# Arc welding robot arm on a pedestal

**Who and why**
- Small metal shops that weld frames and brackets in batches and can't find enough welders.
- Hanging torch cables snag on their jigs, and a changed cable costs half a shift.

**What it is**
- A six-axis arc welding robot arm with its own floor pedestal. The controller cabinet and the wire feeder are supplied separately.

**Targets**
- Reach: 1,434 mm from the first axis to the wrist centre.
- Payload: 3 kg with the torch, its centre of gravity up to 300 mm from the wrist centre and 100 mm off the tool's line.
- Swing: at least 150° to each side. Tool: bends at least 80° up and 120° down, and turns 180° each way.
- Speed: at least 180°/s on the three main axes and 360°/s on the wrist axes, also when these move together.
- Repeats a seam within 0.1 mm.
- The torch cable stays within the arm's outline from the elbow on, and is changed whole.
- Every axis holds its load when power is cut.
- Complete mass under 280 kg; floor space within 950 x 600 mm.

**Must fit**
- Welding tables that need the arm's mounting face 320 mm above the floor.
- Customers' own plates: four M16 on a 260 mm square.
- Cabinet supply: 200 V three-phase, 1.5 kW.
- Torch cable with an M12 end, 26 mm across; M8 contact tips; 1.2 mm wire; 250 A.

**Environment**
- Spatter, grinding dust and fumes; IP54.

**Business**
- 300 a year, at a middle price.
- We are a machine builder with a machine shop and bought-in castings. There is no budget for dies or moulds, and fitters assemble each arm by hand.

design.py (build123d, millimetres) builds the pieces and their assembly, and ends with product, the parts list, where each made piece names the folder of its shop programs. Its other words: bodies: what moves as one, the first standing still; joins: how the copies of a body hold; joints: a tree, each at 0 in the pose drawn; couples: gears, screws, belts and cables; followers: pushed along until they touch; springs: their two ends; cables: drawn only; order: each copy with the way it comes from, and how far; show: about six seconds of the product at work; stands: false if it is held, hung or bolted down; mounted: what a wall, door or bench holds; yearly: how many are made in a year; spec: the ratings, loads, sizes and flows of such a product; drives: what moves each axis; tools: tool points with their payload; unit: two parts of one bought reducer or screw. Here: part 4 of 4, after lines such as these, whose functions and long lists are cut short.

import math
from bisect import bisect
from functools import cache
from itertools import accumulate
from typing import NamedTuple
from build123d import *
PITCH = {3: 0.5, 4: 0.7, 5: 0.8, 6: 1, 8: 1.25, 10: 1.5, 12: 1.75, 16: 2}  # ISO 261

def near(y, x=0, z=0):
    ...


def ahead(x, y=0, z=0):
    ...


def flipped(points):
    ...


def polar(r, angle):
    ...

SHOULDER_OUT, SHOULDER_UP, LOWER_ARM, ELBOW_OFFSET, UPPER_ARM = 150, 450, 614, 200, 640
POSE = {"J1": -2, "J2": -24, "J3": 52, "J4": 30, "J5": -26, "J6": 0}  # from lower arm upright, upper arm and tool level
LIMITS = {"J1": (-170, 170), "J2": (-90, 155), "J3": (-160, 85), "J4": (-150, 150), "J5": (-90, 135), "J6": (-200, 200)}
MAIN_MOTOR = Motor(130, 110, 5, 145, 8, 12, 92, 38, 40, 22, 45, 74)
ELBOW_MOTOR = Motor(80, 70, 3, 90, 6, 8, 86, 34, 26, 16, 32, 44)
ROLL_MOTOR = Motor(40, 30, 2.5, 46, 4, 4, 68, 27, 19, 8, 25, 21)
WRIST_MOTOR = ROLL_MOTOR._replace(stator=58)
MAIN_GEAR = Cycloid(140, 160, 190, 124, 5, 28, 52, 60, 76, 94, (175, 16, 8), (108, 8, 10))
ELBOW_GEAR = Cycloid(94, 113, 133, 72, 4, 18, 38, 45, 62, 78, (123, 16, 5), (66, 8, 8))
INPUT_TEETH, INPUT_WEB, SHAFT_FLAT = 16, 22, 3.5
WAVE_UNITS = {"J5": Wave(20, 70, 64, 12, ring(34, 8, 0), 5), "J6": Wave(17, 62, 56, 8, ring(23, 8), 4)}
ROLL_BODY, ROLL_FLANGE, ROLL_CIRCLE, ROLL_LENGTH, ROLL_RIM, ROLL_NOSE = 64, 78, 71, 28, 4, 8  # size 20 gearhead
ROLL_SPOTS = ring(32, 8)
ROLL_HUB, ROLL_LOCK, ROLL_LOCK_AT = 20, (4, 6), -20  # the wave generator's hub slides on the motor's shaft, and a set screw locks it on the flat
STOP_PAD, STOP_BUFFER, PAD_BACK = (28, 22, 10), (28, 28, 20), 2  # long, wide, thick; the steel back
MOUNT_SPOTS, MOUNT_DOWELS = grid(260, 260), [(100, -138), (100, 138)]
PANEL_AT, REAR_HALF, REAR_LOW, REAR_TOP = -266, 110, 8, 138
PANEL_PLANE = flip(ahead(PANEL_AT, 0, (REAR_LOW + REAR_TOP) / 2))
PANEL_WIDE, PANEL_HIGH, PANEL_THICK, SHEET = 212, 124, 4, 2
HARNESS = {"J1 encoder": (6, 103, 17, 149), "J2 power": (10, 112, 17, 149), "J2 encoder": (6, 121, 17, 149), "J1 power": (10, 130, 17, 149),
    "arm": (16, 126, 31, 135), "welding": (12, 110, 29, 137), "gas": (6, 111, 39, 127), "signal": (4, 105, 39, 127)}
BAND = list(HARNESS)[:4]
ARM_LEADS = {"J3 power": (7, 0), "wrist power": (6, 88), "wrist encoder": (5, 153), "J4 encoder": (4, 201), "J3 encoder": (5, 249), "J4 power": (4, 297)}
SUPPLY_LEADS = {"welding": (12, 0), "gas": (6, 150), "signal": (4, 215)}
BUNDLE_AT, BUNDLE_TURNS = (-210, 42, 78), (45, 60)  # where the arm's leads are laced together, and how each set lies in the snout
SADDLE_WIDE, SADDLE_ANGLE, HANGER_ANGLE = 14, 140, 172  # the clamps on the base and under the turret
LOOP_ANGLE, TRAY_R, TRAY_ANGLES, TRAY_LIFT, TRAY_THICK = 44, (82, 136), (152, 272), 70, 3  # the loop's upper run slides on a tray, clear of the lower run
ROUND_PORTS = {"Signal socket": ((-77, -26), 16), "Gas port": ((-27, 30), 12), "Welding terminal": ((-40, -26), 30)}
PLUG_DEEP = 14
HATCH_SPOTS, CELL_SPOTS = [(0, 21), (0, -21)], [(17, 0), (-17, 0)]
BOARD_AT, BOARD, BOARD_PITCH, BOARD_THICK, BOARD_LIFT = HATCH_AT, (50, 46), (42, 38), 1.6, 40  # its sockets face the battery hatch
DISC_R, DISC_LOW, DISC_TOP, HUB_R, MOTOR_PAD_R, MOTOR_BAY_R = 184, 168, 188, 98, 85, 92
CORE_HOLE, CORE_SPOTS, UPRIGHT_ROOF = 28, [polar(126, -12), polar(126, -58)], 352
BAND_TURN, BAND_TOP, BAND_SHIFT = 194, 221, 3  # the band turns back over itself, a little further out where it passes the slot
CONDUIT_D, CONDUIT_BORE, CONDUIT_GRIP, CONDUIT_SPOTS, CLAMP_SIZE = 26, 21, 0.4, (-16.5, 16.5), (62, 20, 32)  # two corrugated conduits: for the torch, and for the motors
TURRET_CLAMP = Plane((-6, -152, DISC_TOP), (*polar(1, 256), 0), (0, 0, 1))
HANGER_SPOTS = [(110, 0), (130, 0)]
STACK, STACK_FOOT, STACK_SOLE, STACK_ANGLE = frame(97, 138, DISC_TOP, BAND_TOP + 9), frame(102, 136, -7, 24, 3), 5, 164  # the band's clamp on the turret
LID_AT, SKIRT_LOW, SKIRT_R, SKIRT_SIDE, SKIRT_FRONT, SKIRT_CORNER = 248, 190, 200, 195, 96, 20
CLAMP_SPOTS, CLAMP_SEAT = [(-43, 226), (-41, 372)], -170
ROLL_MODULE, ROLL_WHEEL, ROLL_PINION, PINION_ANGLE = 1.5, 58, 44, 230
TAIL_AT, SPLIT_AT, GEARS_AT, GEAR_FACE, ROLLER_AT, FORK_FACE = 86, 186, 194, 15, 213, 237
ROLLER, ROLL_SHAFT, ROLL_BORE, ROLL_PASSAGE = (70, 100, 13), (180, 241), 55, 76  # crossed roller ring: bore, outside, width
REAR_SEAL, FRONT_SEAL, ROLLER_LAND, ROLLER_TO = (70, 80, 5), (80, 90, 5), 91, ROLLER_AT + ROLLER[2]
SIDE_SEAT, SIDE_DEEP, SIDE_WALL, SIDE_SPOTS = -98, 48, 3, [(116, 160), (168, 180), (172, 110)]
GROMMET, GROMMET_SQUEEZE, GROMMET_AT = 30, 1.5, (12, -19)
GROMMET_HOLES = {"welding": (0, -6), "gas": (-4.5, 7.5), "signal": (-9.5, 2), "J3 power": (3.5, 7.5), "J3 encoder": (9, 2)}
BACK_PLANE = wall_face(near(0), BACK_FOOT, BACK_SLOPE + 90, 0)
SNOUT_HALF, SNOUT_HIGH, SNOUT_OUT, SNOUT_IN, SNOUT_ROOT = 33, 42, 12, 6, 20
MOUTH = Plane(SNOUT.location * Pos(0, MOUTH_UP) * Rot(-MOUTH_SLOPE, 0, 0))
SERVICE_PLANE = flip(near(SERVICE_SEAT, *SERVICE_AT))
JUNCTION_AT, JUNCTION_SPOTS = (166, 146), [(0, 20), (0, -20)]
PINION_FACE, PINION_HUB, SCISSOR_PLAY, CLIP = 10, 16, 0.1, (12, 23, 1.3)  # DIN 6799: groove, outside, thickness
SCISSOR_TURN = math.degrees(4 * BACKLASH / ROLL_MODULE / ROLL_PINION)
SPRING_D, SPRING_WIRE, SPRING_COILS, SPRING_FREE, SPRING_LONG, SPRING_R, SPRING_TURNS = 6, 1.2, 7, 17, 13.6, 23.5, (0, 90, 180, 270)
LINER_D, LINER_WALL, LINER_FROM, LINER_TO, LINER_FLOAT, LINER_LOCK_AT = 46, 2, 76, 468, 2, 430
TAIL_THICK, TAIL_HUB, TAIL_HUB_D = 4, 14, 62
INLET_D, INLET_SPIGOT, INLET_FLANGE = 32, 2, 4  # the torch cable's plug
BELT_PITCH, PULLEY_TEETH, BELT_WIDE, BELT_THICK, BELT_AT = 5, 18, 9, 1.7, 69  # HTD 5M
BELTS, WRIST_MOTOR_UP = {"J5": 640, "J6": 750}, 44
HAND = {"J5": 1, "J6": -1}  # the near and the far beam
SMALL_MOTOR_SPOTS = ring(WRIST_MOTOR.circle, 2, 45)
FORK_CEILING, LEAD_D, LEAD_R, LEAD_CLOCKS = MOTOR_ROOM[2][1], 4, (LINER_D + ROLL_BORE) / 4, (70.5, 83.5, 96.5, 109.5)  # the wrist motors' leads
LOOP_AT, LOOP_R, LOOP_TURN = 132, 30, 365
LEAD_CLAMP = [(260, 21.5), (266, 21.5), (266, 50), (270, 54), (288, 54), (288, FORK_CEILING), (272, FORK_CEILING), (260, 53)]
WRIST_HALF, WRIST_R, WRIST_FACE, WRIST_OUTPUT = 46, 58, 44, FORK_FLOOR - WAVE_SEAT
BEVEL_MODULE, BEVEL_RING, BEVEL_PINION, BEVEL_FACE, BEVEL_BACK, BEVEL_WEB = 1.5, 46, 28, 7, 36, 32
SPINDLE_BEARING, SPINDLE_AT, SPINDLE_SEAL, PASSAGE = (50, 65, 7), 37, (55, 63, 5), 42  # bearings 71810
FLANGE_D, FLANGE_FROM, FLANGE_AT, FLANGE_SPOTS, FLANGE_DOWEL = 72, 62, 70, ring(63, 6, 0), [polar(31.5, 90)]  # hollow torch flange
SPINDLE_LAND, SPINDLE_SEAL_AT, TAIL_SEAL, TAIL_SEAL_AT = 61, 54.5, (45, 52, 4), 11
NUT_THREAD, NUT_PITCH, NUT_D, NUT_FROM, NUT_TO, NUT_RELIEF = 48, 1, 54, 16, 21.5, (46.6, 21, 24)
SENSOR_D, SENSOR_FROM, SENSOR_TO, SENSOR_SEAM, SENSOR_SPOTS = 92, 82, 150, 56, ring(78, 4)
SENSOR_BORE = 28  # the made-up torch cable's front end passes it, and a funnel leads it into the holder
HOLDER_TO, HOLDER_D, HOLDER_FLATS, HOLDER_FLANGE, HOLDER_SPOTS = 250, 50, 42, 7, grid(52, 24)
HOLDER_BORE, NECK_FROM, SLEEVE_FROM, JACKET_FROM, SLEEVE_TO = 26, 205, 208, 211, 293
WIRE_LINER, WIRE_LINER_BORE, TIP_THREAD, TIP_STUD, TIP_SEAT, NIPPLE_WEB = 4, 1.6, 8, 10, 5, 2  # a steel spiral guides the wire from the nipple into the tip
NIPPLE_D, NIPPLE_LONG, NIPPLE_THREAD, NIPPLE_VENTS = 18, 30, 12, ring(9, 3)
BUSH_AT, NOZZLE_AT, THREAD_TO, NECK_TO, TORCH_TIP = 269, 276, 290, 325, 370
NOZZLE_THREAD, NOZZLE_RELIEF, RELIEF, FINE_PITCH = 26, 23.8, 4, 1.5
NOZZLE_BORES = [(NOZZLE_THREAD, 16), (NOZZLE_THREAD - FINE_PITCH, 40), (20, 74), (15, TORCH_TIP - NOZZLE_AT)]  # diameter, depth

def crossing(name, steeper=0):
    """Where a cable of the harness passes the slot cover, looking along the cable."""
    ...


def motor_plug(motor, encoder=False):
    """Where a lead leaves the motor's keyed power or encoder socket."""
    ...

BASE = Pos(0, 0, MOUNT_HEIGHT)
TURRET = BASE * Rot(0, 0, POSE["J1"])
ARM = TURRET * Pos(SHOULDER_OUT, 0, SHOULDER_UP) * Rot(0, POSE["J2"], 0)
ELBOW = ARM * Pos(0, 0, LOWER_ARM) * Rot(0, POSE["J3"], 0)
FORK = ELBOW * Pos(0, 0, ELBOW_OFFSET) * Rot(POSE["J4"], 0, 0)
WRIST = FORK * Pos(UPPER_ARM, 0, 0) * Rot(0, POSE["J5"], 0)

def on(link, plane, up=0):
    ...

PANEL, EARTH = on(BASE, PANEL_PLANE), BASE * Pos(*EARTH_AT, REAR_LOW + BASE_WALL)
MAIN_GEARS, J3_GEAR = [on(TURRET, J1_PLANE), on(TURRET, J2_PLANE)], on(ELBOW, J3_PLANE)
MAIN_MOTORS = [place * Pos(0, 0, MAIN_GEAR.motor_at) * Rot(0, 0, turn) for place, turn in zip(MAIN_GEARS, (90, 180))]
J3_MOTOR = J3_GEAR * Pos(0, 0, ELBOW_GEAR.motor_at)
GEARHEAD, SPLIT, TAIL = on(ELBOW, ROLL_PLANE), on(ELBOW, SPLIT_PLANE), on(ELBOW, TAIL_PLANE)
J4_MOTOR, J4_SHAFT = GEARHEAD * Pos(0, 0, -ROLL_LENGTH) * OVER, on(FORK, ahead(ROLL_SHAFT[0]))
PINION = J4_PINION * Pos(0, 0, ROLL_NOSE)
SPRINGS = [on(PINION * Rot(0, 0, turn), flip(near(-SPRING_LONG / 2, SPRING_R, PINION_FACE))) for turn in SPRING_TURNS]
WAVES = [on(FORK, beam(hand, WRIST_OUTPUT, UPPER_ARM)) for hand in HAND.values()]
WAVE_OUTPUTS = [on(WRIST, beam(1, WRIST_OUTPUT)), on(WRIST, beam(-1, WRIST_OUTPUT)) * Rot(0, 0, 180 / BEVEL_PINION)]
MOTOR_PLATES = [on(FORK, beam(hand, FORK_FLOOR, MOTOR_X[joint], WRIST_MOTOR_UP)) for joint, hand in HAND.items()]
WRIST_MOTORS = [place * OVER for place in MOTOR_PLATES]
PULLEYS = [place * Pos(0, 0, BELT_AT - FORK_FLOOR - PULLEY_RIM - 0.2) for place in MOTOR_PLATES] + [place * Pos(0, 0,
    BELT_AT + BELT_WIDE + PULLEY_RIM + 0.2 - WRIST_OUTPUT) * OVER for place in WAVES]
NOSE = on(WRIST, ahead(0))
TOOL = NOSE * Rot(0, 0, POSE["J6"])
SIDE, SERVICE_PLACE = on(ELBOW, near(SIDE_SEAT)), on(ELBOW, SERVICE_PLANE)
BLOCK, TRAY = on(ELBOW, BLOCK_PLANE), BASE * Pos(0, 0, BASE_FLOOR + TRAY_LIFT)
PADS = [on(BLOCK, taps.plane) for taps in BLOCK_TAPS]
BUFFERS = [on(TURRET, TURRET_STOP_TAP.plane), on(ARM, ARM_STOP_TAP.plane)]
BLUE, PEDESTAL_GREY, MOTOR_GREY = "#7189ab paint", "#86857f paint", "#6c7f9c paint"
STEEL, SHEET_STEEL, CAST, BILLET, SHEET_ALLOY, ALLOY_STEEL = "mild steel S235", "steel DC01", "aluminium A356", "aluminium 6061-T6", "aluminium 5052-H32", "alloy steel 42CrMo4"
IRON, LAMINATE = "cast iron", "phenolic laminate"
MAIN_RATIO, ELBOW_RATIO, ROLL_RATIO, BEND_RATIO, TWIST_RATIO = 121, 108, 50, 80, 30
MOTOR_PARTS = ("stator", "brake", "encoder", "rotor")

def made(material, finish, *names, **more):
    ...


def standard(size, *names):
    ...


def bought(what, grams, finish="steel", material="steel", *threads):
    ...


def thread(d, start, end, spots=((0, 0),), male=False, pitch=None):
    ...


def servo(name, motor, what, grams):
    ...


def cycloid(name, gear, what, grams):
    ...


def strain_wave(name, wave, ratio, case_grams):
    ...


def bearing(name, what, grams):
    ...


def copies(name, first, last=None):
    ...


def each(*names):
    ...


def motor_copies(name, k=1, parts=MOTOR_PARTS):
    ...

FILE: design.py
def rings(name, k=1):
    return [f"{name} bearing inner ring-{k}", f"{name} bearing outer ring-{k}"]


def point(place, spot=(0, 0, 0)):
    return [round(v, 4) for v in (place * Pos(*spot)).position]


def way(place, direction=(0, 0, 1)):
    return [round(v, 7) for v in (place * Pos(*direction)).position - place.position]


def hinge(name, parent, child, place, direction=(0, 0, 1)):
    limits = {"range": [end - POSE[name] for end in LIMITS[name]]} if name in LIMITS else {}
    return {"name": name, "type": "hinge", "on": parent, "moves": child, "at": point(place), "axis": way(place, direction), **limits}


def put(names, place=Pos(), travel=60, direction=(0, 0, 1)):
    """A step that comes in along a place's Z, or from its other side if the travel is negative."""
    return {"put": [names] if isinstance(names, str) else names, "from": way(place, [math.copysign(1, travel) * v for v in direction]), "travel": abs(travel)}


def group(name, first, *steps):
    return {"group": name, "steps": [{"put": [first] if isinstance(first, str) else first}, *steps]}


def reducer_steps(name, k, dowel, place):
    unit = f"{name.lower()} reducer {k}"
    return [group(unit, [f"{name} reducer case-{k}", f"{name} reducer output-{k}"], put(f"Output dowel-{dowel}", place, -40),
                  {"put": [f"{name} case O-ring-{k}"], "in_place": "opened"}),  # stretched over the pilot
            put("@" + unit, place, -110), put(copies(f"{name} case bolt", 16 * k - 15, 16 * k), place, -80)]


def motor_steps(name, k, end_screw, place):
    drive = f"{name.lower()} drive {k}"
    return [group(drive, motor_copies(name, k), put(f"{name} key-{k}", place, 80, (1, 0, 0)), put(f"{name} input gear-{k}", place, -60),
        put(f"Shaft end screw-{end_screw}", place, -50), put(f"{name} O-ring-{k}", place, -90)),
            put(copies(f"{name} grease plug", 2 * k - 1, 2 * k), place, 400), put("@" + drive, place, 460),
            put(copies(f"{name} flange bolt", 4 * k - 3, 4 * k), place, 400)]


def pad_steps(k):
    place = (PADS + BUFFERS)[k - 1]
    return [put((copies("Stop pad", 2) + copies("Stop buffer", 2))[k - 1], place, 30), put(f"Pad screw-{k}", place, 40)]


def belt_steps(k, belt):
    plate, drive = MOTOR_PLATES[k - 1], f"wrist drive {k}"
    return [group(drive, f"Motor plate-{k}", put(motor_copies("Wrist", k), plate, -40), put(copies("Wrist flange screw", 2 * k - 1, 2 * k), plate, -120)),
            # It is plugged in outside, on its leads' service loops; it goes in beside its place, so that plugs and leads pass the window, and is slid home.
            {"put": ["@" + drive], "path": [way(plate, (-14, 0, 0)), way(plate, (0, 0, 140))]},
            put(copies("Tension screw", 2 * k - 1, 2 * k), plate), put([f"Pulley-{k}", f"Pulley-{k + 2}"], plate),
            *(put(f"Pulley set screw-{n}", PULLEYS[n - 1], 30, (1, 0, 0)) for n in (k, k + 2)),
            {"put": [belt], "in_place": "wound"}]  # the endless belt is laid on slack, and the motor plate is then drawn back and clamped


LINKS = {"base": BASE, "turret": TURRET, "lower arm": ARM, "elbow": ELBOW, "upper arm": FORK, "wrist": WRIST, "flange": WRIST}


def cable(d, finish, *legs):
    """A cable through legs (body, point, point, ...), each in its link's own coordinates; a point may carry its direction."""
    stops = [(leg[0], Vector(point(LINKS[leg[0]], p[:3])), p[3:]) for leg in legs for p in leg[1:]]
    runs = [(b[1] - a[1]).normalized() for a, b in zip(stops, stops[1:])]
    ways = [Vector(way(LINKS[name], given)) if given else before + after for (name, _, given), before, after in zip(stops, runs[:1] + runs, runs + runs[-1:])]
    return {"d": d, "finish": finish, "through": [[name, [round(v, 2) for v in at], [round(v, 4) for v in along.normalized()]] for (name, at, _),
        along in zip(stops, ways)]}


def plug(link, place, motor, encoder=False):
    """The end of a lead in a motor's socket."""
    local = link.inverse() * place
    return (*point(local, motor_plug(motor, encoder)), *way(local, (-1, 0, 0)))


def round_j1(r, angle, z, hand):
    """A point of a cable that runs round J1, with its direction."""
    return (*polar(r, angle), z, *polar(1, angle + 90 * hand), 0)


def u_turn(r, angle, low, high, hand):
    """A cable that runs round J1 turns up and back over itself."""
    bend, points = (high - low) / 2, []
    for turn in range(0, 181, 30):
        c, s = polar(1, turn)
        at = angle + hand * math.degrees(bend * s / r)
        points.append((*polar(r, at), low + bend * (1 - c), *polar(c, at + 90 * hand), s))
    return points


def conduit_foot(k, spot=(0, 0)):
    """A spot in the lower mouth of the torch's or the motors' conduit, behind its clamp on the turret."""
    return (*TURRET_CLAMP.from_local_coords((CONDUIT_SPOTS[k] + spot[0], -12, CLAMP_SIZE[2] / 2 + spot[1])), *TURRET_CLAMP.y_dir)


def conduit_head(k, spot=(0, 0), out=-SNOUT_IN):
    """A spot in its upper mouth, in the snout of the elbow's cover."""
    mouth = on(near(SIDE_SEAT).location, MOUTH) * Pos(CONDUIT_SPOTS[k], 0)
    return (*point(mouth, (*spot, out)), *way(mouth, (0, 0, -1)))


def conduit(k, turret, shoulder, head, elbow):
    """Clamped on the turret, twice in the lower arm and in the snout. It crosses the axes of J2 and J3, so that it keeps 14 or more of slack in every pose."""
    foot, half = conduit_foot(k), CLAMP_SIZE[1] / 2
    clamped = [(x + CONDUIT_SPOTS[k], CLAMP_SEAT - CLAMP_SIZE[2] / 2, z + end, 0, 0, 1) for x, z in CLAMP_SPOTS for end in (-half, half)]
    return cable(CONDUIT_D, BLUE, ("turret", foot, (*TURRET_CLAMP.from_local_coords((CONDUIT_SPOTS[k], half, CLAMP_SIZE[2] / 2)), *foot[3:]), *turret),
                 ("lower arm", *shoulder, *clamped, *head), ("elbow", *elbow, conduit_head(k, out=SNOUT_OUT + 4), conduit_head(k)))


def panel_pin(y, z):
    """Where a lead leaves the back of a connector."""
    return PANEL_AT + PLUG_DEEP - PANEL_THICK, y, z, 1, 0, 0


def panel_port(name):
    return panel_pin(*tuple(PANEL_PLANE.from_local_coords(ROUND_PORTS[name][0]))[1:])


def base_harness(name, finish, before, after):
    """Through the base's clamp, in a rolling loop round J1, through the turret's clamp and up through the slot cover.
    The band then turns back through the lead clamp to its motors; the others run on into their conduit."""
    d, r, low, high = HARNESS[name]
    half, (lower, upper) = math.degrees(SADDLE_WIDE / 2 / r), (u_turn(r, LOOP_ANGLE - turn, low, high, -1) for turn in (0, POSE["J1"]))
    if name in BAND:
        onward = [*u_turn(r + BAND_SHIFT, BAND_TURN, high, BAND_TOP, 1), *(round_j1(r, STACK_ANGLE + end, BAND_TOP, -1) for end in (half, -half)), *after]
    else:
        foot = conduit_foot(0, polar((CONDUIT_BORE - d) / 2, SUPPLY_LEADS[name][1] + 5)) if name in SUPPLY_LEADS else conduit_foot(1)
        rise = crossing(name, d / 2)
        onward = [*after, (*rise.origin, *rise.z_dir), foot]
    return cable(d, finish, ("base", *before, *(round_j1(r, a, low, -1) for a in (SADDLE_ANGLE + half, 110, 77)), *lower[:4]),
                 ("turret", *upper[4:], *(round_j1(r, a, high, 1) for a in (77, 110, 143, HANGER_ANGLE + half)), *onward))


def arm_tail(name, y, z):
    """From its connector into the arm's bundle."""
    d, clock = ARM_LEADS[name]
    across, up = polar((HARNESS["arm"][0] - d) / 2, clock)
    return cable(d, "black rubber", ("base", panel_pin(y, z), (BUNDLE_AT[0], BUNDLE_AT[1] + across, BUNDLE_AT[2] + up, 1, 0, 0)))


def lead_out(name):
    """Where a lead comes out of its conduit."""
    k = name in ARM_LEADS
    d, clock = (ARM_LEADS | SUPPLY_LEADS)[name]
    return conduit_head(k, polar((CONDUIT_BORE - d) / 2, clock + BUNDLE_TURNS[k]))


def grommet_way(name):
    return [(*SERVICE_PLANE.from_local_coords((*(a + b for a, b in zip(GROMMET_AT, GROMMET_HOLES[name])), up)), 0, 1, 0) for up in (-2, SHEET + 3)]


def elbow_lead(name, finish, *points):
    return cable((ARM_LEADS | SUPPLY_LEADS)[name][0], finish, ("elbow", lead_out(name), *points))


def junction_pin(y, z, inward=1):
    return JUNCTION_AT[0] - 9, y, z, inward, 0, 0


def torch_port(x, up):
    return x, INLET_D / 2 - 1, ELBOW_OFFSET + up, 0, -1, 0


def roll_lead(k, start, service):
    """From the elbow's junction in a rolling loop round the liner, which takes up all of J4, then tied on the liner through the hollow shaft to the lead clamp.
    Behind the clamp a service loop of 180 to 250 lets the motor be plugged in outside the fork."""
    def round_liner(x, r, angle, up=ELBOW_OFFSET):
        return x, polar(r, angle)[0], up + polar(r, angle)[1]
    clock, bend = LEAD_CLOCKS[k], LEAD_D * (5 + k)
    out, back = LOOP_AT - bend, LOOP_AT + bend
    leaves = clock + POSE["J4"] + math.degrees((ROLL_SHAFT[0] - back + 2 * k) / LOOP_R)
    loop = [(*round_liner(out, LOOP_R, a), 0, *polar(1, a + 90)) for a in (270, 318,
        LOOP_TURN)] + [(*round_liner(LOOP_AT, LOOP_R, LOOP_TURN + math.degrees(bend / LOOP_R)), 1, 0, 0)]
    loop += [(*round_liner(back, LOOP_R, a), 0, *polar(1, a - 90)) for a in (LOOP_TURN, 310, 260, 210, leaves)]
    return cable(LEAD_D, "black rubber", ("elbow", *start, *loop),
                 ("upper arm", *((*round_liner(x, LEAD_R, clock, 0), 1, 0, 0) for x in (ROLL_SHAFT[0] + k, LEAD_CLAMP[1][0])), *service))


def torch_lead(d, finish, clock, up, end):
    """From the plug on the tail cap through the liner, along the near beam and through the hollow wrist.
    It lies in a long helix on the liner's wall, which holds the slack that J5 draws out."""
    helix = [(LINER_TO - 41 * k, *polar((PASSAGE - d) / 2 - 1, clock + 60 * k)) for k in range(8, -1, -1)]
    return cable(d, finish, ("elbow", (TAIL_AT - TAIL_HUB + INLET_SPIGOT, 0, ELBOW_OFFSET - up, 1, 0, 0)),
                 ("upper arm", *helix, (520, -35, up + 6), (565, -34, up + 4)),
                 ("wrist", (0, -4, up, 5, 1, -0.5), (FLANGE_FROM, *end[1:], 1, 0, 0)), ("flange", (*end, 1, 0, 0)))


FIXED = MOTOR_PARTS[:3]
ROLL_UNIT = f"strain wave reducer gearhead size 20, ratio {ROLL_RATIO}:1, with output bearing"
CABLE_END = "crimped torch cable end M12, with liner seat and insulating sleeve"
BEVEL_SET = f"hardened bevel gear of a lapped pair, module {BEVEL_MODULE}"

product = {
    "name": "Six-axis arc welding robot arm on a pedestal",
    "yearly": 300,
    "pieces": {
        **made(STEEL, "#d23a86 paint", "End wall"), **made(STEEL, "#80585a paint", "Side wall", "Rim bar"),
        **made(STEEL, PEDESTAL_GREY, "Corner pad", "Post web", "Post", "Foot bar", "Top plate"),
        **made(IRON, BLUE, "Base"), **made(CAST, BLUE, "Turret", "Lower arm", "Elbow housing", "Fork"),
        **made(SHEET_STEEL, "zinc steel", "Battery cover"), **made(SHEET_STEEL, BLUE, "Harness lid", "Harness skirt"),
        **made(SHEET_ALLOY, BLUE, "Shoulder cap", "Elbow cap", "Arm cover", "Service cover", "Motor hatch"),
        **made(STEEL, "blackened steel", "Stop dog"), **made(STEEL, "zinc steel", "Motor plate", "Connector panel"),
        **made("FR4", "green", "Backup board"), **made("PA12", BLUE, "Elbow cover", "Cover floor", "Slot cover"), **made("PA12", "white plastic", "Lead clamp"),
        **made("acetal (POM)", "black plastic", "Liner", "Cable bush", "Harness tray"), **made("spring steel", "steel", "Scissor spring", "Pinion shim", "Bearing shim"),
        **made(STEEL, BLUE, "Seal cap"), **made(BILLET, BLUE, "Gear cover", "Tail cap", "Near fork cover", "Far fork cover", "Wrist body", "Wrist nose", "Stop block"),
        **made(BILLET, "aluminium", "Pulley", "Nose cap"), **made(ALLOY_STEEL, "steel", "Hollow shaft", "Roll pinion", "Scissor gear", "Seal ring", "Bevel hub"),
        **made(ALLOY_STEEL, "steel", "Tool flange", threads=thread(NUT_THREAD, NUT_FROM, NUT_RELIEF[1], male=True, pitch=NUT_PITCH)),
        **made(ALLOY_STEEL, "steel", "Ring nut", threads=thread(NUT_THREAD, NUT_FROM, NUT_TO, pitch=NUT_PITCH)),
        **made(LAMINATE, "#8c4a38 plastic", "Torch adapter"), **made(BILLET, "#9aa88c paint", "Torch holder"), **made(BILLET, "#5a9c88 paint", "Holder cheek"),
        **made("brass C360", "brass", "Torch neck"), **made("PTFE", "white plastic", "Insulator"),
        **made("brass C360", "brass", "Neck jacket", threads=thread(NOZZLE_THREAD, THREAD_TO, NOZZLE_AT + RELIEF, male=True, pitch=FINE_PITCH)),
        **made("copper", "copper", "Gas nozzle", threads=thread(NOZZLE_THREAD, NOZZLE_AT, NOZZLE_AT + NOZZLE_BORES[0][1], pitch=FINE_PITCH)),
        **servo("Main", MAIN_MOTOR, "AC servo motor 130 flange 200 V 1.3 kW 5 N m, 5000 rpm top speed, with 24 V brake 9 N m and 17 bit absolute encoder", 7600),
        **servo("Elbow", ELBOW_MOTOR, "AC servo motor 80 flange 200 V 750 W 2.4 N m, 5000 rpm top speed, with 24 V brake 3 N m and 17 bit absolute encoder", 3100),
        **servo("Roll", ROLL_MOTOR, "AC servo motor 40 flange 200 V 150 W 0.48 N m, 6000 rpm top speed, with 24 V brake 0.48 N m and 17 bit absolute encoder", 800),
        **servo("Wrist", WRIST_MOTOR, "AC servo motor 40 flange 200 V 100 W 0.32 N m, 6000 rpm top speed, with 24 V brake 0.32 N m and 17 bit absolute encoder", 700),
        **cycloid("Main", MAIN_GEAR, f"cycloidal reducer RV-40E type, ratio {MAIN_RATIO}:1, 412 N m, with angular-contact main bearings, lip seal and input gear", 9500),
        **cycloid("Elbow", ELBOW_GEAR, f"cycloidal reducer RV-25N type, ratio {ELBOW_RATIO}:1, 245 N m, with angular-contact main bearings, lip seal and input gear",
            3900),
        "Roll reducer case": bought(ROLL_UNIT, 420, "steel", "steel", thread(4, -ROLL_LENGTH, 9 - ROLL_LENGTH, flipped(SMALL_MOTOR_SPOTS))),
        "Roll reducer output": bought(ROLL_UNIT, 150, "steel", "steel", thread(4, ROLL_NOSE, ROLL_NOSE - 7.5, ROLL_SPOTS)),

        "Roll wave generator": bought(ROLL_UNIT, 150, "steel", "steel", [{"male": False, "d": ROLL_LOCK[0], "pitch": PITCH[ROLL_LOCK[0]],
            "from": [ROLL_HUB / 2, 0, ROLL_LOCK_AT], "to": [SHAFT_FLAT, 0, ROLL_LOCK_AT]}]),
        **strain_wave("Bend", WAVE_UNITS["J5"], BEND_RATIO, 310), **strain_wave("Twist", WAVE_UNITS["J6"], TWIST_RATIO, 230),
        **bearing("Roller", "crossed roller bearing RB7013 70x100x13", 350), **bearing("Steady", "ball bearing 6807-2RS 35x47x7", 30),
        **bearing("Flange", "thin-section angular-contact ball bearing 71810 50x65x7, of a pair matched back to back", 50),
        "Bevel pinion": bought(f"{BEVEL_SET}, {BEVEL_PINION} teeth", 40),
        "Bevel wheel": bought(f"{BEVEL_SET}, {BEVEL_RING} teeth", 150),
        "Wheel key": bought("parallel key DIN 6885 A 4x4x10", 1), "Wheel shim": bought("shim ring 50x56x0.5", 2),
        "Bend belt": bought(f"toothed belt HTD {BELTS['J5']}-5M-{BELT_WIDE}", 22, "black rubber", "rubber CR"),
        "Twist belt": bought(f"toothed belt HTD {BELTS['J6']}-5M-{BELT_WIDE}", 26, "black rubber", "rubber CR"),
        **{f"{name} lip seal": bought("radial shaft seal NBR {}x{}x{}".format(*size), 8, "black rubber", "rubber NBR") for name,
            size in (("Rear", REAR_SEAL), ("Front", FRONT_SEAL), ("Flange", SPINDLE_SEAL), ("Tail", TAIL_SEAL))},
        "Sealing cap": bought("sealing cap DIN 443 8", 1, "zinc steel"),
        "Core plug": bought(f"push-in rubber plug for a {CORE_HOLE} hole", 8, "black rubber", "silicone"),
        "Liner sleeve": bought("rubber hose 43x4, cut 16 long", 10, "black rubber", "rubber EPDM"),
        "Main key": bought("parallel key DIN 6885 A 6x6x32", 9), "Elbow key": bought("parallel key DIN 6885 A 5x5x22", 4),
        **{name: bought("polyurethane buffer pad {}x{}x{}, 95 Shore A, on a steel back".format(*size), grams, "black plastic", "TPU")
           for name, size, grams in (("Stop pad", STOP_PAD, 15), ("Stop buffer", STOP_BUFFER, 28))},
        "Power connector": bought("heavy-duty bulkhead connector size 10B, 400 V modules: 6 poles 40 A, 8 poles 16 A, 8 poles 10 A and earth, keyed", 230, "aluminium", "aluminium"),
        "Feedback connector": bought("heavy-duty bulkhead connector size 10B, 42 signal poles, keyed", 190, "aluminium", "aluminium"),
        **{name: bought(f"{what} M{ROUND_PORTS[name][1]}x1", 40, "nickel", "brass", thread(ROUND_PORTS[name][1], 0, -PLUG_DEEP, male=True, pitch=1))
           for name, what in (("Signal socket", "round panel socket 8 poles"), ("Gas port", "bulkhead push-in fitting"))},
        "Welding terminal": bought("insulated welding current socket 350 A, EN 60974-12, keyed shell M30x1", 110, "black plastic", "PA6-GF30 V0",
            thread(ROUND_PORTS["Welding terminal"][1], -PANEL_THICK, -PLUG_DEEP, male=True, pitch=1)),
        **{f"{name} nut": bought(f"panel nut M{d}x1", 5, "nickel", "brass", thread(d, 0, 4, pitch=1)) for name, (_, d) in ROUND_PORTS.items()},
        "Backup battery": bought("primary lithium backup pack 3.6 V 2.4 Ah for encoders, fused, with plug", 30, "black plastic", "ABS", thread(3, 0, 8, CELL_SPOTS)),
        "Board standoff": bought("hex standoff M3x40 male-female", 8, "brass", "brass", thread(3, 0, -4, male=True), thread(3, BOARD_LIFT, BOARD_LIFT - 9)),
        "Tray standoff": bought("hex standoff M5x70 male-female", 45, "zinc steel", "steel", thread(5, 0, -8, male=True), thread(5, TRAY_LIFT, TRAY_LIFT - 15)),
        "Lid standoff": bought("hex standoff M5x60 male-female", 38, "zinc steel", "steel", thread(5, 0, -10, male=True),
            thread(5, LID_AT - DISC_TOP, LID_AT - DISC_TOP - 15)),
        "Elbow junction": bought("wrist harness plug and socket, 24 poles at 2.5 pitch, 250 V 5 A, keyed", 30, "black plastic", "PA6-GF30 V0"),
        "Conduit clamp": bought(f"twin conduit clamp 2 x {CONDUIT_D}", 20, "black plastic", "PP"),
        "Grommet": bought(f"slit sealing grommet for a {GROMMET} hole, pierced for cables of 12, 7, 6, 5 and 4", 6, "black rubber", "rubber EPDM"),
        "Harness clamp": bought("split cable clamp for eight cables, with foot", 24, "black plastic", "PA6"),
        "Turret harness clamp": bought("split cable clamp for eight cables, with M4 inserts", 32, "black plastic", "PA6",
            thread(4, DISC_LOW, DISC_LOW - 12, HANGER_SPOTS)),
        "Motor lead clamp": bought("split cable clamp for four cables, with foot", 18, "black plastic", "PA6"),
        "Earth lug": bought("ring terminal DIN 46234 M6, serrated", 2, "nickel", "copper"),
        "Clamp insert": {"bought": "INSERT M4x8"},
        "Inspection plug": bought("push-in rubber plug for an 8 hole", 1, "black rubber", "rubber EPDM"),
        "Shock sensor": bought(f"torch shock sensor, hollow, {SENSOR_BORE} bore, 24 V break contact", 850, "#b06c22 paint", "aluminium",
            thread(5, SENSOR_TO - SENSOR_FROM, SENSOR_TO - SENSOR_FROM - 12, HOLDER_SPOTS)),
        "Contact tip": bought("welding contact tip M8 for 1.2 wire, with liner seat", 22, "copper", "copper", thread(TIP_THREAD, 0, -TIP_STUD, male=True)),
        "Wire liner": bought("steel spiral neck liner 1.6x4 for 1.2 wire", 10),
        "Torch cable plug": bought("torch cable plug 350 A, insulated, with wire inlet, current socket, gas and sensor ports", 110, "black plastic", "PA6-GF30 V0"),
        "Cable nipple": bought(CABLE_END, 50, "brass", "brass", thread(NIPPLE_THREAD, 0, NIPPLE_THREAD, male=True)),
        "Nipple sleeve": bought(CABLE_END, 9, "black plastic", "PA6-GF30 V0"),
        **standard("ORING 112x2", "Main O-ring"), **standard("ORING 72x2", "Elbow O-ring"), **standard("ISO7089 M16", "Base washer"),
        **standard("ORING 157x2", "Main case O-ring"), **standard("ORING 110x2", "Elbow case O-ring"),
        **standard("ISO7089 M10", "Main output washer"), **standard("ISO7089 M8", "Elbow output washer"), **standard("DIN6799 12", "Scissor clip"),
        **standard("ISO4762 M4x60", "Retainer bolt"), **standard("ISO7380 M4x8", "Pad screw", "Motor hatch screw"),
        **standard("ISO2338 10x24", "Base dowel"), **standard("ISO2338 8x20", "Output dowel"), **standard("ISO2338 5x16", "Cover dowel"),
        **standard("ISO2338 4x12", "Flange dowel", "Fork dowel"),
        **standard("ISO4762 M16x45", "Base bolt"), **standard("ISO4762 M10x30", "Plate screw"), **standard("ISO4762 M10x35", "Main output bolt"),
        **standard("ISO4762 M8x40", "Main case bolt"), **standard("ISO4762 M8x30", "Main flange bolt", "Elbow output bolt", "Block screw"),
        **standard("ISO4762 M6x20", "Elbow flange bolt"),
        **standard("ISO4762 M5x35", "Shaft end screw"), **standard("ISO4762 M5x30", "Elbow case bolt"),
        **standard("ISO4762 M5x16", "Holder screw", "Cheek screw", "Bend output screw"), **standard("ISO4026 M5x12", "Cable lock screw"),
        **standard("ISO4762 M4x70", "Fork bolt"), **standard("ISO4762 M4x35", "Conduit screw", "Snout screw", "Turret clamp screw"), **standard("ISO4762 M4x30", "Gear cover screw"),
        **standard("ISO4762 M4x20", "Twist output screw", "Nose screw", "Mount screw"), **standard("ISO4762 M4x16", "Retainer screw", "Junction screw", "Elbow cover screw"),
        **standard("ISO4762 M4x12", "Roll flange screw", "Roll output screw", "Tail screw", "Tension screw", "Adapter screw",
            "Harness clamp screw"),
        **standard("ISO4762 M4x8", "Connector screw", "Wrist flange screw"), **standard("ISO4762 M3x16", "Wrist case screw"),
        **standard("ISO4762 M3x10", "Roll case screw", "Fork cover screw", "Torch plug screw"), **standard("ISO4762 M3x8", "Pack screw", "Board screw"),
        **standard("ISO7380 M4x12", "Panel screw", "Lead clamp screw", "Slot cover screw"), **standard("ISO7380 M4x10", "Arm cover screw", "Service cover screw"),
        **standard("ISO7380 M4x6", "Battery cover screw"), **standard("ISO7380 M5x10", "Lid screw", "Tray screw"),
        **standard("ISO7380 M6x16", "Dog screw"), **standard("ISO4762 M6x10", "Earth screw"), **standard("ISO4026 M8x10", "Main grease plug"),
        **standard("ISO4026 M6x8", "Elbow grease plug", "Roll port plug"), **standard("ISO4026 M4x6", "Roll set screw"), **standard("ISO7380 M6x6", "Gear grease plug"),
        **standard("ISO4026 M10x10", "Bracket plug"), **standard("ISO4026 M4x10", "Liner set screw"), **standard("ISO4026 M3x6", "Pulley set screw"),
    },
    "bodies": {
        "base": each("Base", "Top plate", "Main reducer output"),
        "turret": [*each("Turret", "Harness lid", "Harness skirt", "Slot cover", "Turret harness clamp", "Motor lead clamp", "Stop dog", "Stop buffer"),
            *copies("Main reducer case", 2), *copies("Main case bolt", 32), *copies("Main case O-ring", 2), *motor_copies("Main", 1, FIXED),
            *motor_copies("Main", 2, FIXED), *copies("Main O-ring", 2), *copies("Main flange bolt", 8), *copies("Main grease plug", 4),
            *copies("Turret clamp screw", 2), *copies("Lid standoff", 4), *copies("Lid screw", 4), *copies("Slot cover screw", 2), *copies("Core plug", 2),
            "Dog screw-1", "Pad screw-3", "Conduit clamp-3", "Conduit screw-3"],
        "lower arm": [*each("Lower arm", "Shoulder cap", "Elbow cap", "Arm cover", "Elbow reducer output"), "Main reducer output-2", "Stop buffer-2", "Pad screw-4",
            *copies("Main output bolt", 9, 16), *copies("Main output washer", 9, 16), *copies("Elbow output bolt", 8), *copies("Elbow output washer", 8),
            *copies("Output dowel", 2, 3), *copies("Arm cover screw", 14), *copies("Conduit clamp", 2), *copies("Conduit screw", 2)],
        "elbow": [*each("Elbow housing", "Elbow reducer case", "Elbow case O-ring", "Elbow O-ring", "Elbow junction", "Elbow cover", "Cover floor", "Snout screw", "Service cover", "Grommet",
            "Motor hatch", "Bracket plug", "Stop block", "Roll reducer case", "Roll port plug", "Rear lip seal", "Gear cover", "Gear grease plug", "Roller bearing outer ring", "Bearing shim", "Seal cap",
            "Front lip seal", "Tail cap", "Torch cable plug"), *motor_copies("Elbow", 1, FIXED), *motor_copies("Roll", 1, FIXED),
            *copies("Stop pad", 2), *copies("Pad screw", 2), *copies("Block screw", 2), *copies("Torch plug screw", 2), *copies("Motor hatch screw", 4),
            *copies("Elbow case bolt", 16), *copies("Elbow flange bolt", 4), *copies("Elbow grease plug", 2), *copies("Junction screw", 2),
            *copies("Elbow cover screw", 3), *copies("Service cover screw", 4), *copies("Roll case screw", 6), *copies("Roll flange screw", 2),
            *copies("Cover dowel", 2), *copies("Gear cover screw", 2), *copies("Retainer bolt", 10), *copies("Retainer screw", 2), *copies("Tail screw", 4)],
        "upper arm": [*each("Fork", "Fork dowel", "Hollow shaft", "Roller bearing inner ring", "Seal ring", "Liner", "Liner sleeve", "Liner set screw", "Lead clamp",
            "Near fork cover", "Far fork cover", "Bend belt", "Twist belt", "Bend reducer case", "Twist reducer case"), *copies("Fork bolt", 10),
            *copies("Fork cover screw", 12), *copies("Inspection plug", 4), *copies("Clamp insert", 2), *copies("Lead clamp screw", 2), *copies("Motor plate", 2),
            *copies("Tension screw", 4), *motor_copies("Wrist", 1, FIXED), *motor_copies("Wrist", 2, FIXED), *copies("Wrist flange screw", 4),
            *copies("Wrist case screw", 20)],
        "wrist": [*each("Wrist body", "Bend reducer output", "Steady bearing outer ring", "Wrist nose", "Nose cap", "Flange lip seal", "Tail lip seal"),
            *copies("Sealing cap", 5), *copies("Gear grease plug", 2, 3), *copies("Bend output screw", 5), *copies("Nose screw", 6), *copies("Flange bearing outer ring", 2)],
        "flange": [*each("Tool flange", "Bevel wheel", "Wheel key", "Wheel shim", "Ring nut", "Flange dowel", "Cable bush", "Torch adapter", "Shock sensor", "Torch holder",
            "Cable nipple", "Nipple sleeve", "Torch neck", "Insulator", "Neck jacket", "Wire liner", "Contact tip", "Gas nozzle"),
            *copies("Flange bearing inner ring", 2), *copies("Adapter screw", 6), *copies("Mount screw", 4), *copies("Holder screw", 4), *copies("Holder cheek", 2),
            *copies("Cheek screw", 4), *copies("Cable lock screw", 2)],
        **{f"J{k} rotor": [f"{name}-{k}" for name in ("Main motor rotor", "Main key", "Main input gear", "Shaft end screw")] for k in (1, 2)},
        "J3 rotor": [*each("Elbow motor rotor", "Elbow key", "Elbow input gear"), "Shaft end screw-3"],
        "J4 rotor": each("Roll motor rotor", "Roll wave generator", "Roll set screw"),
        "J4 pinion": [*each("Roll reducer output", "Roll pinion"), *copies("Roll output screw", 8), *copies("Scissor spring", 4), "Scissor clip-1"],
        "J4 scissor": each("Scissor gear"),
        **{f"J{k + 4} rotor": [f"{name}-{k}" for name in ("Wrist motor rotor", "Pulley", "Pulley set screw")] for k in (1, 2)},
        "J5 input": ["Bend wave generator-1", "Pulley-3", "Pulley set screw-3"],
        "J6 input": ["Twist wave generator-1", "Pulley-4", "Pulley set screw-4"],
        "J6 pinion": [*each("Twist reducer output", "Pinion shim", "Bevel hub", "Bevel pinion", "Steady bearing inner ring"), *copies("Twist output screw", 8)],
    },
    # Screws of drives, bearings and stops are class 12.9 and take threadlocker, as the ring nut does. Grease plugs, the roll port's plug and the motors' bolts, whose holes run into the grease, take thread sealant;
    # roll reducer, seal ring, seal cap, wrist nose, nose cap and the covers take flange sealant. They all come apart for service, and aren't listed as glued
    "joins": [
        *[[f"End wall-{a}", f"Side wall-{b}", "weld"] for a in (1, 2) for b in (1, 2)],  # MAG fillets
        *[[f"Rim bar-{k}", wall, "weld"] for k, wall in enumerate(copies("End wall", 2) + copies("Side wall", 2), 1)],
        *[[f"{name}-{k}", f"End wall-{(k + 1) // 2}", "weld"] for name in ("Corner pad", "Post web") for k in range(1, 5)],
        *[[f"Post-{k}", f"{name}-{k}", "weld"] for name in ("Post web", "Foot bar") for k in range(1, 5)],
        ["Harness lid-1", "Harness skirt-1", "weld"],  # TIG stitches
        # Seals and dowels are drawn at their nominal sizes, without the oversize that they are sold with
        *[[*each(a, b), "press"] for a, b in (("Rear lip seal", "Elbow housing"), ("Front lip seal", "Seal cap"), ("Flange lip seal", "Nose cap"),
            ("Tail lip seal", "Wrist body"), ("Flange dowel", "Tool flange"), ("Fork dowel", "Fork"), ("Liner sleeve", "Fork"), ("Grommet", "Service cover"),
            ("Steady bearing inner ring", "Bevel hub"), ("Insulator", "Neck jacket"), ("Torch neck", "Insulator"))],
        *[[name, "Wrist body-1", "press"] for name in copies("Sealing cap", 5)],
        *[[*pair, "press"] for pair in zip(copies("Output dowel", 3), copies("Main reducer output", 2) + each("Elbow reducer output"))],
        *[[name, "Fork-1", "press"] for name in copies("Inspection plug", 4)],
        *[[f"Clamp insert-{k}", "Lead clamp-1", "press"] for k in (1, 2)],  # knurled, and pressed in hot
        *[[f"{a}-{k}", f"{b}-1", "press"] for a, b in (("Base dowel", "Top plate"), ("Cover dowel", "Elbow housing"), ("Core plug", "Turret")) for k in (1, 2)],
    ],
    "joints": [
        hinge("J1", "base", "turret", MAIN_GEARS[0]), hinge("J2", "turret", "lower arm", MAIN_GEARS[1]), hinge("J3", "lower arm", "elbow", J3_GEAR),
        hinge("J4", "elbow", "upper arm", on(FORK, ahead(ROLLER_AT))), hinge("J5", "upper arm", "wrist", WRIST, (0, 1, 0)),
        hinge("J6", "wrist", "flange", NOSE * Pos(0, 0, WRIST_FACE)),
        hinge("J1 rotor", "turret", "J1 rotor", MAIN_MOTORS[0]), hinge("J2 rotor", "turret", "J2 rotor", MAIN_MOTORS[1]),
        hinge("J3 rotor", "elbow", "J3 rotor", J3_MOTOR),
        hinge("J4 pinion", "elbow", "J4 pinion", GEARHEAD), hinge("J4 rotor", "elbow", "J4 rotor", GEARHEAD),
        {**hinge("J4 scissor", "J4 pinion", "J4 scissor", PINION * Pos(0, 0, PINION_FACE)), "range": [-SCISSOR_TURN, SCISSOR_TURN]},
        *[hinge(f"{joint} input", "upper arm", f"{joint} input", place) for joint, place in zip(HAND, WAVES)],
        *[hinge(f"{joint} rotor", "upper arm", f"{joint} rotor", place) for joint, place in zip(HAND, MOTOR_PLATES)],
        # The twist reducer's case sits in the fork, so that bending J5 turns J6 by 28/46 and the controller makes up for it; the couples leave this out
        hinge("J6 pinion", "wrist", "J6 pinion", WAVE_OUTPUTS[1]),
    ],
    "couples": [
        {"follows": "J1 rotor", "drive": "J1", "ratio": -MAIN_RATIO, "between": ["Main input gear-1", "Main reducer output-1"], "unit": True},
        {"follows": "J2 rotor", "drive": "J2", "ratio": MAIN_RATIO, "between": ["Main input gear-2", "Main reducer output-2"], "unit": True},
        {"follows": "J3 rotor", "drive": "J3", "ratio": -ELBOW_RATIO, "between": each("Elbow input gear", "Elbow reducer output"), "unit": True},
        {"follows": "J4 pinion", "drive": "J4", "ratio": -ROLL_WHEEL / ROLL_PINION, "between": each("Roll pinion", "Hollow shaft")},
        {"follows": "J4 rotor", "drive": "J4 pinion", "ratio": -ROLL_RATIO, "between": each("Roll wave generator", "Roll reducer output"), "unit": True},
        {"follows": "J5 input", "drive": "J5", "ratio": BEND_RATIO, "between": each("Bend wave generator", "Bend reducer output"), "unit": True},
        {"follows": "J5 rotor", "drive": "J5 input", "between": ["Pulley-1", "Pulley-3"], "belt": "Bend belt-1"},
        {"follows": "J6 pinion", "drive": "J6", "ratio": -BEVEL_RING / BEVEL_PINION, "between": each("Bevel pinion", "Bevel wheel")},
        {"follows": "J6 input", "drive": "J6 pinion", "ratio": -TWIST_RATIO, "between": each("Twist wave generator", "Twist reducer output"), "unit": True},
        {"follows": "J6 rotor", "drive": "J6 input", "between": ["Pulley-2", "Pulley-4"], "belt": "Twist belt-1"},
    ],
    "followers": [{"joint": "J4 scissor", "between": each("Scissor gear", "Hollow shaft"), "toward": 1}],
    "springs": [{"copy": name, "from": ["J4 pinion", point(place)], "to": ["J4 scissor", point(place, (0, 0, SPRING_LONG))]}
        for name, place in zip(copies("Scissor spring", 4), SPRINGS)],
    "drives": [
        {"joint": "J1", "by": ["Main motor stator-1", "Main motor rotor-1"], "rated": 412, "peak": 1029, "speed": 220, "brake": True},
        {"joint": "J2", "by": ["Main motor stator-2", "Main motor rotor-2"], "rated": 412, "peak": 1029, "speed": 200, "brake": True},
        {"joint": "J3", "by": each("Elbow motor stator", "Elbow motor rotor"), "rated": 205, "peak": 600, "speed": 220, "brake": True},
        {"joint": "J4", "by": each("Roll motor stator", "Roll motor rotor"), "rated": 24, "peak": 70, "speed": 410, "brake": True},
        {"joint": "J5", "by": ["Wrist motor stator-1", "Wrist motor rotor-1"], "rated": 20, "peak": 43, "speed": 410, "brake": True},
        {"joint": "J6", "by": ["Wrist motor stator-2", "Wrist motor rotor-2"], "rated": 10, "peak": 24, "speed": 610, "brake": True, "with": "J5"},
    ],
    "tools": [{"on": "Tool flange-1", "at": point(TOOL, (0, 0, FLANGE_AT)), "payload_kg": 3}],
    # Rails, all from the controller's cabinet, which holds the breakers and fuses, the six drivers, the brake outputs and the two-channel stop circuit:
    #   200 V three-phase from each driver: J1 and J2 8 A (24 peak) on the power connector's 40 A poles, J3 4.4 A (13) and J4 1.6 A (5) on 16 A, J5 and J6 0.9 A (3) on 10 A.
    #   Earth: from the power connector to the base's earth screw, and in each power lead to its motor, which is bolted to bare metal of its link.
    #   24 V, 3 A for the six brakes in two groups, which close when the stop button cuts it together with the drivers: power connector.
    #   5 V, 1 A for the six encoders and their data pairs: feedback connector.
    #   3.6 V, 0.3 mA from the backup battery through the board keeps their turn count. Nothing else feeds that line, so that the encoders see the cell and warn when it runs low.
    #   24 V, 20 mA through the shock sensor's break contact to the stop input: signal socket. The sensor's own lead lies beside the torch cable, and is plugged in at the tail.
    # Each motor has a lead for power and brake, and one for its encoder. Those of J1 and J2 run from the panel round J1 straight to their motors.
    # The other six are laced into the arm's bundle: panel > round J1 > motors' conduit > motors of J3 and J4, and elbow junction > leads of J5 and J6.
    # Welding current (250 A) and gas: panel > round J1 > torch's conduit > plug on the tail cap > torch cable > nipple > neck > contact tip, and vents > nozzle.
    # All of them run unbroken from the panel. Inside the conduits they aren't drawn
    # The wire enters the plug's nose, and runs in the torch cable's core and the neck's liner to the tip. Its feeder, for which the elbow has two M8 bosses, belongs to the welding set
    "cables": [
        arm_tail("J3 power", 66, 78), arm_tail("wrist power", 60, 88), arm_tail("J4 power", 60, 69),
        arm_tail("wrist encoder", 20, 86), arm_tail("J4 encoder", 16, 77), arm_tail("J3 encoder", 24, 69),
        base_harness("J1 power", "black rubber", [panel_pin(80, 54), (-195, 61, 34), (-132, 55, 23)],
            [(-90, 113, 212), (-55, 170, 213), (-16, 173, 238), (1, 124, 262), plug(TURRET, MAIN_MOTORS[0], MAIN_MOTOR)]),
        base_harness("J1 encoder", "black rubber", [panel_pin(6, 50), (-178, 17, 36), (-111, 36, 21)],
            [(-68, 70, 239), (-41, 88, 268), (-15, 97, 315), plug(TURRET, MAIN_MOTORS[0], MAIN_MOTOR, True)]),
        base_harness("J2 power", "black rubber", [panel_pin(63, 54), (-184, 47, 43), (-119, 42, 24)],
            [(-57, 80, 229), (5, 93, 256), (25, 61, 344), (23, 15, 423), plug(TURRET, MAIN_MOTORS[1], MAIN_MOTOR)]),
        base_harness("J2 encoder", "black rubber", [panel_pin(20, 50), (-186, 32, 36), (-122, 46, 17)],
            [(-57, 90, 227), (9, 112, 260), (47, 98, 361), (57, 83, 430), plug(TURRET, MAIN_MOTORS[1], MAIN_MOTOR, True)]),
        base_harness("arm", "black rubber", [(*BUNDLE_AT, 1, 0, 0), (-165, 42, 64), (-123, 55, 37)], [(-114, -49, 142)]),
        base_harness("welding", "#b5481f rubber", [panel_port("Welding terminal"), (-180, -5, 68), (-112, 38, 34)], [(-97, -44, 144)]),
        base_harness("gas", "#3d7fc4 plastic", [panel_port("Gas port"), (-182, 6, 44), (-116, 44, 42)], [(-97, -55, 139)]),
        base_harness("signal", "black rubber", [panel_port("Signal socket"), (-180, -24, 73), (-110, 35, 45)], [(-90, -59, 139)]),
        cable(3, "red plastic", ("base", (PANEL_AT + 14, -66, 58, 1, 0, 0), (PANEL_AT + BOARD_LIFT, -70, 64, 1, 0, 0))),
        cable(4, "black rubber", ("base", (PANEL_AT + BOARD_LIFT, -63, 40, -1, 0, 0), (PANEL_AT + 22, -46, 48, 0, 1, 0.4), (PANEL_AT + 26, -6, 62, 0, 1, 0.2),
            (PANEL_AT + PLUG_DEEP - PANEL_THICK, 10, 62, -1, 0, 0))),
        cable(4, "#9bb82e plastic", ("base", panel_pin(72, 45), (-236, 62, 34), *((*point(BASE.inverse() * EARTH, (0, y, 3.2)), 0, -1, 0) for y in (17, 12)))),  # earth
        # Over the elbow the conduits stand further out, so that they last through J3's range
        conduit(0, [(47, -153, 214), (104, -177, 270), (149, -242, 353)], [(-9, -249, -12), (-35, -220, 101)],
            [(-49, -204, 466), (-35, -210, 554), (6, -204, 607)], [(19, -188, 45), (54, -153, 88)]),
        conduit(1, [(71, -179, 211), (126, -181, 253), (169, -218, 346)], [(17, -239, -3), (-7, -222, 103)],
            [(-41, -175, 465), (-46, -174, 547), (-20, -168, 591)], [(17, -157, 18), (75, -139, 69)]),
        elbow_lead("J3 power", "black rubber", (141, -84, 131), (117, -39, 106), (99, -15, 108), *grommet_way("J3 power"),
            (99, 59, 95), (97, 66, 48), (79, 63, 11), plug(ELBOW, J3_MOTOR, ELBOW_MOTOR)),
        elbow_lead("J3 encoder", "black rubber", (141, -85, 123), (135, -43, 100), (109, -10, 115), *grommet_way("J3 encoder"),
            (90, 63, 104), (85, 99, 52), (67, 117, 11), plug(ELBOW, J3_MOTOR, ELBOW_MOTOR, True)),
        elbow_lead("J4 power", "black rubber", (135, -56, 112), (135, -25, 94), (96, 1, 97), plug(ELBOW, J4_MOTOR, ROLL_MOTOR)),
        elbow_lead("J4 encoder", "black rubber", (132, -81, 123), (100, -34, 100), (72, -7, 120), plug(ELBOW, J4_MOTOR, ROLL_MOTOR, True)),
        elbow_lead("wrist power", "black rubber", junction_pin(-121, 127)), elbow_lead("wrist encoder", "black rubber", junction_pin(-117, 131)),
        roll_lead(0, [junction_pin(-122, 163, -1), (134, -90, 166), (127, -37, 177)],
            [(290, 17, 18), (321, 24, 9), (399, 29, 8), (437, 34, 20), (436, 39, 41), (412, 41, 48), plug(FORK, WRIST_MOTORS[0], WRIST_MOTOR, True)]),
        roll_lead(1, [junction_pin(-128, 163, -1), (131, -104, 163), (125, -50, 171)],
            [(287, 11, 23), (288, 33, 23), (276, 41, 35), (268, 28, 48), (290, -6, 52), (284, -40, 47), (272, -31, 21), (270, -3, 35), plug(FORK, WRIST_MOTORS[1], WRIST_MOTOR)]),
        roll_lead(2, [junction_pin(-122, 156, -1), (126, -64, 165), (123, -49, 164)],
            [(291, 3, 25), (294, 32, 21), (287, 42, 35), (279, 31, 49), (275, 0, 44), (275, -29, 40), plug(FORK, WRIST_MOTORS[1], WRIST_MOTOR, True)]),
        roll_lead(3, [junction_pin(-128, 156, -1), (122, -65, 166), (119, -48, 174)],
            [(289, -13, 22), (326, -24, 16), (399, -31, 11), (432, -34, 19), (441, -19, 34), (419, -5, 44), plug(FORK, WRIST_MOTORS[0], WRIST_MOTOR)]),
        elbow_lead("welding", "#b5481f rubber", (137, -97, 152), (137, -63, 168), (129, -40, 166), (98, 1, 132), *grommet_way("welding"),
            (89, 61, 142), (74, 72, 170), (59, 56, 196), torch_port(52, 5)),
        elbow_lead("gas", "#3d7fc4 plastic", (134, -84, 138), (106, -45, 111), (86, -7, 113), *grommet_way("gas"), (86, 52, 124), (74, 61, 156), (64, 44, 184), torch_port(61, -7)),
        elbow_lead("signal", "black rubber", (137, -87, 127), (101, -45, 104), (85, -19, 115), *grommet_way("signal"), (78, 52, 131), (62, 59, 162), (52, 41, 186), torch_port(50, -7)),
        torch_lead(15, "black rubber", 200, 2, (NECK_FROM - NIPPLE_LONG, 0, 0)),  # 14, in a spatter sleeve 0.5 thick
        torch_lead(3, "black rubber", 250, -9, (SENSOR_FROM, 0, -16)),
    ],
    # The cables are laid before the clamps and covers over them are closed; the order leaves them out
    "order": [
        group("pedestal", "End wall-1",
              put(copies("Side wall", 2), travel=250), put("End wall-2", travel=250), put(copies("Rim bar", 4)), put(copies("Corner pad", 4), travel=-40),
              put(copies("Post web", 4), travel=250), put(copies("Post", 4), travel=300), put(copies("Foot bar", 4), travel=-40)),
        {"put": ["@pedestal"]}, put("Top plate-1"), put(copies("Plate screw", 12) + copies("Base dowel", 2)),
        group("column", "Turret-1", *reducer_steps("Main", 1, 1, MAIN_GEARS[0]), put(["Stop dog-1", *copies("Core plug", 2)], travel=-100),
              put("Dog screw-1"),
              put("Turret harness clamp-1", travel=-100), put("Motor lead clamp-1"), put(copies("Turret clamp screw", 2), travel=100),
              group("base", "Base-1", put("Harness clamp-1", travel=200), put(copies("Harness clamp screw", 2), travel=200),
                    put(copies("Tray standoff", 3), travel=200), put("Harness tray-1", travel=200), put(copies("Tray screw", 3), travel=200),
                    *({"put": each(name), "path": [[0, 0, 40], [-80, 0, 0]]} for name in ("Earth lug", "Earth screw"))),
              put("@base", travel=-120), *(put(copies(f"Main output {name}", 8), travel=-140) for name in ("washer", "bolt"))),
        put("@column"), *({"put": [f"{name}-{k}"], "path": [[0, 0, 60], [x, y, 0]]} for name in ("Base washer", "Base bolt") for k, (x, y) in enumerate(MOUNT_SPOTS, 1)),
        *motor_steps("Main", 1, 1, MAIN_MOTORS[0]), *reducer_steps("Main", 2, 2, MAIN_GEARS[1]), *motor_steps("Main", 2, 2, MAIN_MOTORS[1]),
        *pad_steps(3),
        group("lower arm", "Lower arm-1", *pad_steps(4)),
        put("@lower arm", MAIN_GEARS[1], -120), *(put(copies(f"Main output {name}", 9, 16), MAIN_GEARS[1], -80) for name in ("washer", "bolt")),
        group("elbow", "Elbow housing-1", *reducer_steps("Elbow", 1, 3, J3_GEAR), *motor_steps("Elbow", 1, 3, J3_MOTOR),
              group("stop block", "Stop block-1", *pad_steps(1), *pad_steps(2)), put("@stop block", BLOCK), put([*copies("Block screw", 2), "Bracket plug-1"], BLOCK),
              put(["Rear lip seal-1", *copies("Cover dowel", 2)], SPLIT),
              put(each("Roll reducer case", "Roll reducer output", "Roll wave generator"), SPLIT), put(copies("Roll case screw", 6), SPLIT),
              {"put": motor_copies("Roll"), "path": [way(ELBOW, move) for move in ((-40, 0, 0), (0, 2, -10), (-180, 0, 0))]},
              put(copies("Roll flange screw", 2), J4_MOTOR, 220), put("Roll set screw-1", SIDE), put("Roll port plug-1", SIDE),
              put("Roll pinion-1", SPLIT), put(copies("Roll output screw", 8), SPLIT), put(copies("Scissor spring", 4), SPLIT), put("Scissor gear-1", SPLIT),
              put("Scissor clip-1", PINION, -60, (1, 0, 0)),
              put("Hollow shaft-1", SPLIT, 80), put("Gear cover-1", SPLIT, 80), put([*copies("Gear cover screw", 2), "Gear grease plug-1"], SPLIT),
              put(rings("Roller"), SPLIT), put(each("Seal ring", "Bearing shim"), SPLIT), group("seal cap", "Seal cap-1", put("Front lip seal-1", SPLIT)), put("@seal cap", SPLIT),
              put(copies("Retainer bolt", 10) + copies("Retainer screw", 2), SPLIT, 80)),
        put("@elbow", J3_GEAR, 120), *(put(copies(f"Elbow output {name}", 8), J3_GEAR, -140) for name in ("washer", "bolt")),
        group("upper arm", "Fork-1", group("lead clamp", "Lead clamp-1", put(copies("Clamp insert", 2), FORK)),
              {"put": ["@lead clamp"], "path": [way(FORK, (40, 0, -0.2)), way(FORK, (0, -140, 0))]}, put(copies("Lead clamp screw", 2), FORK),
              put("Fork dowel-1", TAIL), group("liner", "Liner-1", put("Liner sleeve-1", SPLIT, 30)), put("@liner", TAIL, 260), put("Liner set screw-1", FORK, -30),
              group("wrist body", "Wrist body-1", put("Tail lip seal-1", NOSE)), put("@wrist body", NOSE, 120),
              put(each("Bend reducer case", "Bend reducer output", "Bend wave generator"), WAVES[0]), put(copies("Wrist case screw", 12), WAVES[0]),
              {"put": copies("Bend output screw", 5), "path": [way(WRIST, (0, 30, 0)), way(WRIST, (0, 0, 140))]}, put(copies("Sealing cap", 5), WAVES[1]),
              put(copies("Gear grease plug", 2, 3), NOSE, -60),
              group("twist drive", each("Twist reducer case", "Twist reducer output", "Twist wave generator"), put("Pinion shim-1", WAVES[1], -30),
                    group("bevel hub", "Bevel hub-1", put(rings("Steady"), WAVES[1], -30)), put("@bevel hub", WAVES[1], -30),
                    put("Bevel pinion-1", WAVES[1], -30), put(copies("Twist output screw", 8), WAVES[1], -40)),
              put("@twist drive", WAVES[1]), put(copies("Wrist case screw", 13, 20), WAVES[1]),
              group("spindle", "Tool flange-1", put("Flange dowel-1", TOOL), group("nose cap", "Nose cap-1", put("Flange lip seal-1", NOSE)), put("@nose cap", NOSE, -70),
                  put(rings("Flange", 2), NOSE, -70), put(rings("Flange", 1), NOSE, -70),
                    put("Wheel shim-1", NOSE, -50), put("Wheel key-1", TOOL, 30, (1, 0, 0)), put("Wrist nose-1", NOSE, -70), put("Bevel wheel-1", NOSE, -50),
                    put("Ring nut-1", NOSE, -50)),
              put("@spindle", NOSE), put(copies("Nose screw", 6), NOSE), *belt_steps(1, "Bend belt-1"), *belt_steps(2, "Twist belt-1"),
              put("Near fork cover-1", WAVES[0]), put(copies("Fork cover screw", 6), WAVES[0]), put("Far fork cover-1", WAVES[1]),
              put(copies("Fork cover screw", 7, 12), WAVES[1]),
              put(copies("Inspection plug", 4), FORK)),
        put("@upper arm", SPLIT, 200), put(copies("Fork bolt", 10), TAIL, 340), put("Tail cap-1", TAIL, 200), put(copies("Tail screw", 4), TAIL, 200),
        put(["Slot cover-1", "Conduit clamp-3"], travel=50), put([*copies("Slot cover screw", 2), "Conduit screw-3"], travel=50),
        put(copies("Lid standoff", 4), travel=100),
        group("harness cover", "Harness skirt-1", put("Harness lid-1")), {"put": ["@harness cover"], "path": [[0, 0, 20], way(TURRET, (-400, 0, 0))]},
        put(copies("Lid screw", 4)),
        put(copies("Conduit clamp", 2), SIDE), put(copies("Conduit screw", 2), SIDE), put(each("Shoulder cap", "Elbow cap", "Arm cover"), SIDE),
        put(copies("Arm cover screw", 14), SIDE),
        put("Cover floor-1", SIDE), put("Elbow junction-1", SIDE), put(copies("Junction screw", 2), SIDE), put("Elbow cover-1", SIDE),
        put([*copies("Elbow cover screw", 3), "Snout screw-1"], SIDE),
        group("service cover", "Service cover-1", put("Grommet-1", SERVICE_PLACE)), put("@service cover", SERVICE_PLACE, 140),
        put(copies("Service cover screw", 4), SERVICE_PLACE, 140), *(put(names, on(ELBOW, BACK_PLANE), 30) for names in ("Motor hatch-1", copies("Motor hatch screw", 4))),
        group("panel", "Connector panel-1", put(each("Power connector", "Feedback connector", *ROUND_PORTS), PANEL), put(copies("Connector screw", 8), PANEL),
              put([f"{name} nut-1" for name in ROUND_PORTS] + copies("Board standoff", 4), PANEL, -40), put("Backup board-1", PANEL, -40),
              put(copies("Board screw", 4), PANEL, -40)),
        put("@panel", PANEL), put(copies("Panel screw", 6), PANEL),
        group("battery", "Battery cover-1", put("Backup battery-1", PANEL, -30), put(copies("Pack screw", 2), PANEL)), put("@battery", PANEL),
        put(copies("Battery cover screw", 2), PANEL),
        put("Cable bush-1", TOOL, 80), put("Torch adapter-1", TOOL), put(copies("Adapter screw", 6), TOOL), put("Shock sensor-1", TOOL),
        put(copies("Mount screw", 4), TOOL, 100),
        put("Torch holder-1", TOOL), put(copies("Holder screw", 4), TOOL, 130),
        # The torch cable goes in whole from the tail, front end first; the lock screws hold that end while the neck is screwed onto it.
        {"put": each("Cable nipple", "Nipple sleeve"), "path": [way(TOOL, (0, 0, NIPPLE_LONG / 2 - NECK_FROM)), way(FORK, (-UPPER_ARM - 60, 0, 0))]},
        put("Torch cable plug-1", TAIL, 200), put(copies("Torch plug screw", 2), TAIL, 200), put(copies("Cable lock screw", 2), TOOL, 60, (0, 1, 0)),
        group("neck", "Neck jacket-1", put("Insulator-1", TOOL, -100), put("Torch neck-1", TOOL, -130)), put("@neck", TOOL, 100),
        *(put(names, TOOL, 60 * side, (1, 0, 0)) for k, side in ((1, 1), (2, -1)) for names in (f"Holder cheek-{k}", copies("Cheek screw", 2 * k - 1, 2 * k))),
        put("Wire liner-1", TOOL, 160), put("Contact tip-1", TOOL), put("Gas nozzle-1", TOOL, 110),
    ],
    "show": [
        {"move": {"J1": -25, "J2": 42, "J3": -22, "J4": -30, "J5": 60}, "seconds": 1.5},
        {"move": {"J1": 25, "J4": -10, "J6": 200}, "seconds": 2, "steady": True},
        {"move": {"J1": 50, "J2": 20, "J3": -45, "J4": 45, "J5": -30, "J6": -30}, "seconds": 1.3},
        {"move": {joint: 0 for joint in POSE}, "seconds": 1.4},
    ],
    "stands": False,
    "mounted": copies("Foot bar", 4),  # two M12 floor anchors each
    # 130 kg is the arm's own mass; 114 kg for the pedestal and 2 kg for the torch are estimates.
    # IP 54 holds for motors, gear rooms and plugs; the base's harness room, with board and battery, is closed above, shrouded round the drum and drained
    "spec": {"grams": 246000, "volts": 200, "watts": 1500, "ip": 54,
             "flows": [{"of": "argon", "bar": 0.5, "in": point(TOOL, (*NIPPLE_VENTS[0], NECK_FROM - NIPPLE_LONG + 3)), "out": point(TOOL, (0, 0, TORCH_TIP - 2)), "bore": 2}]},
}
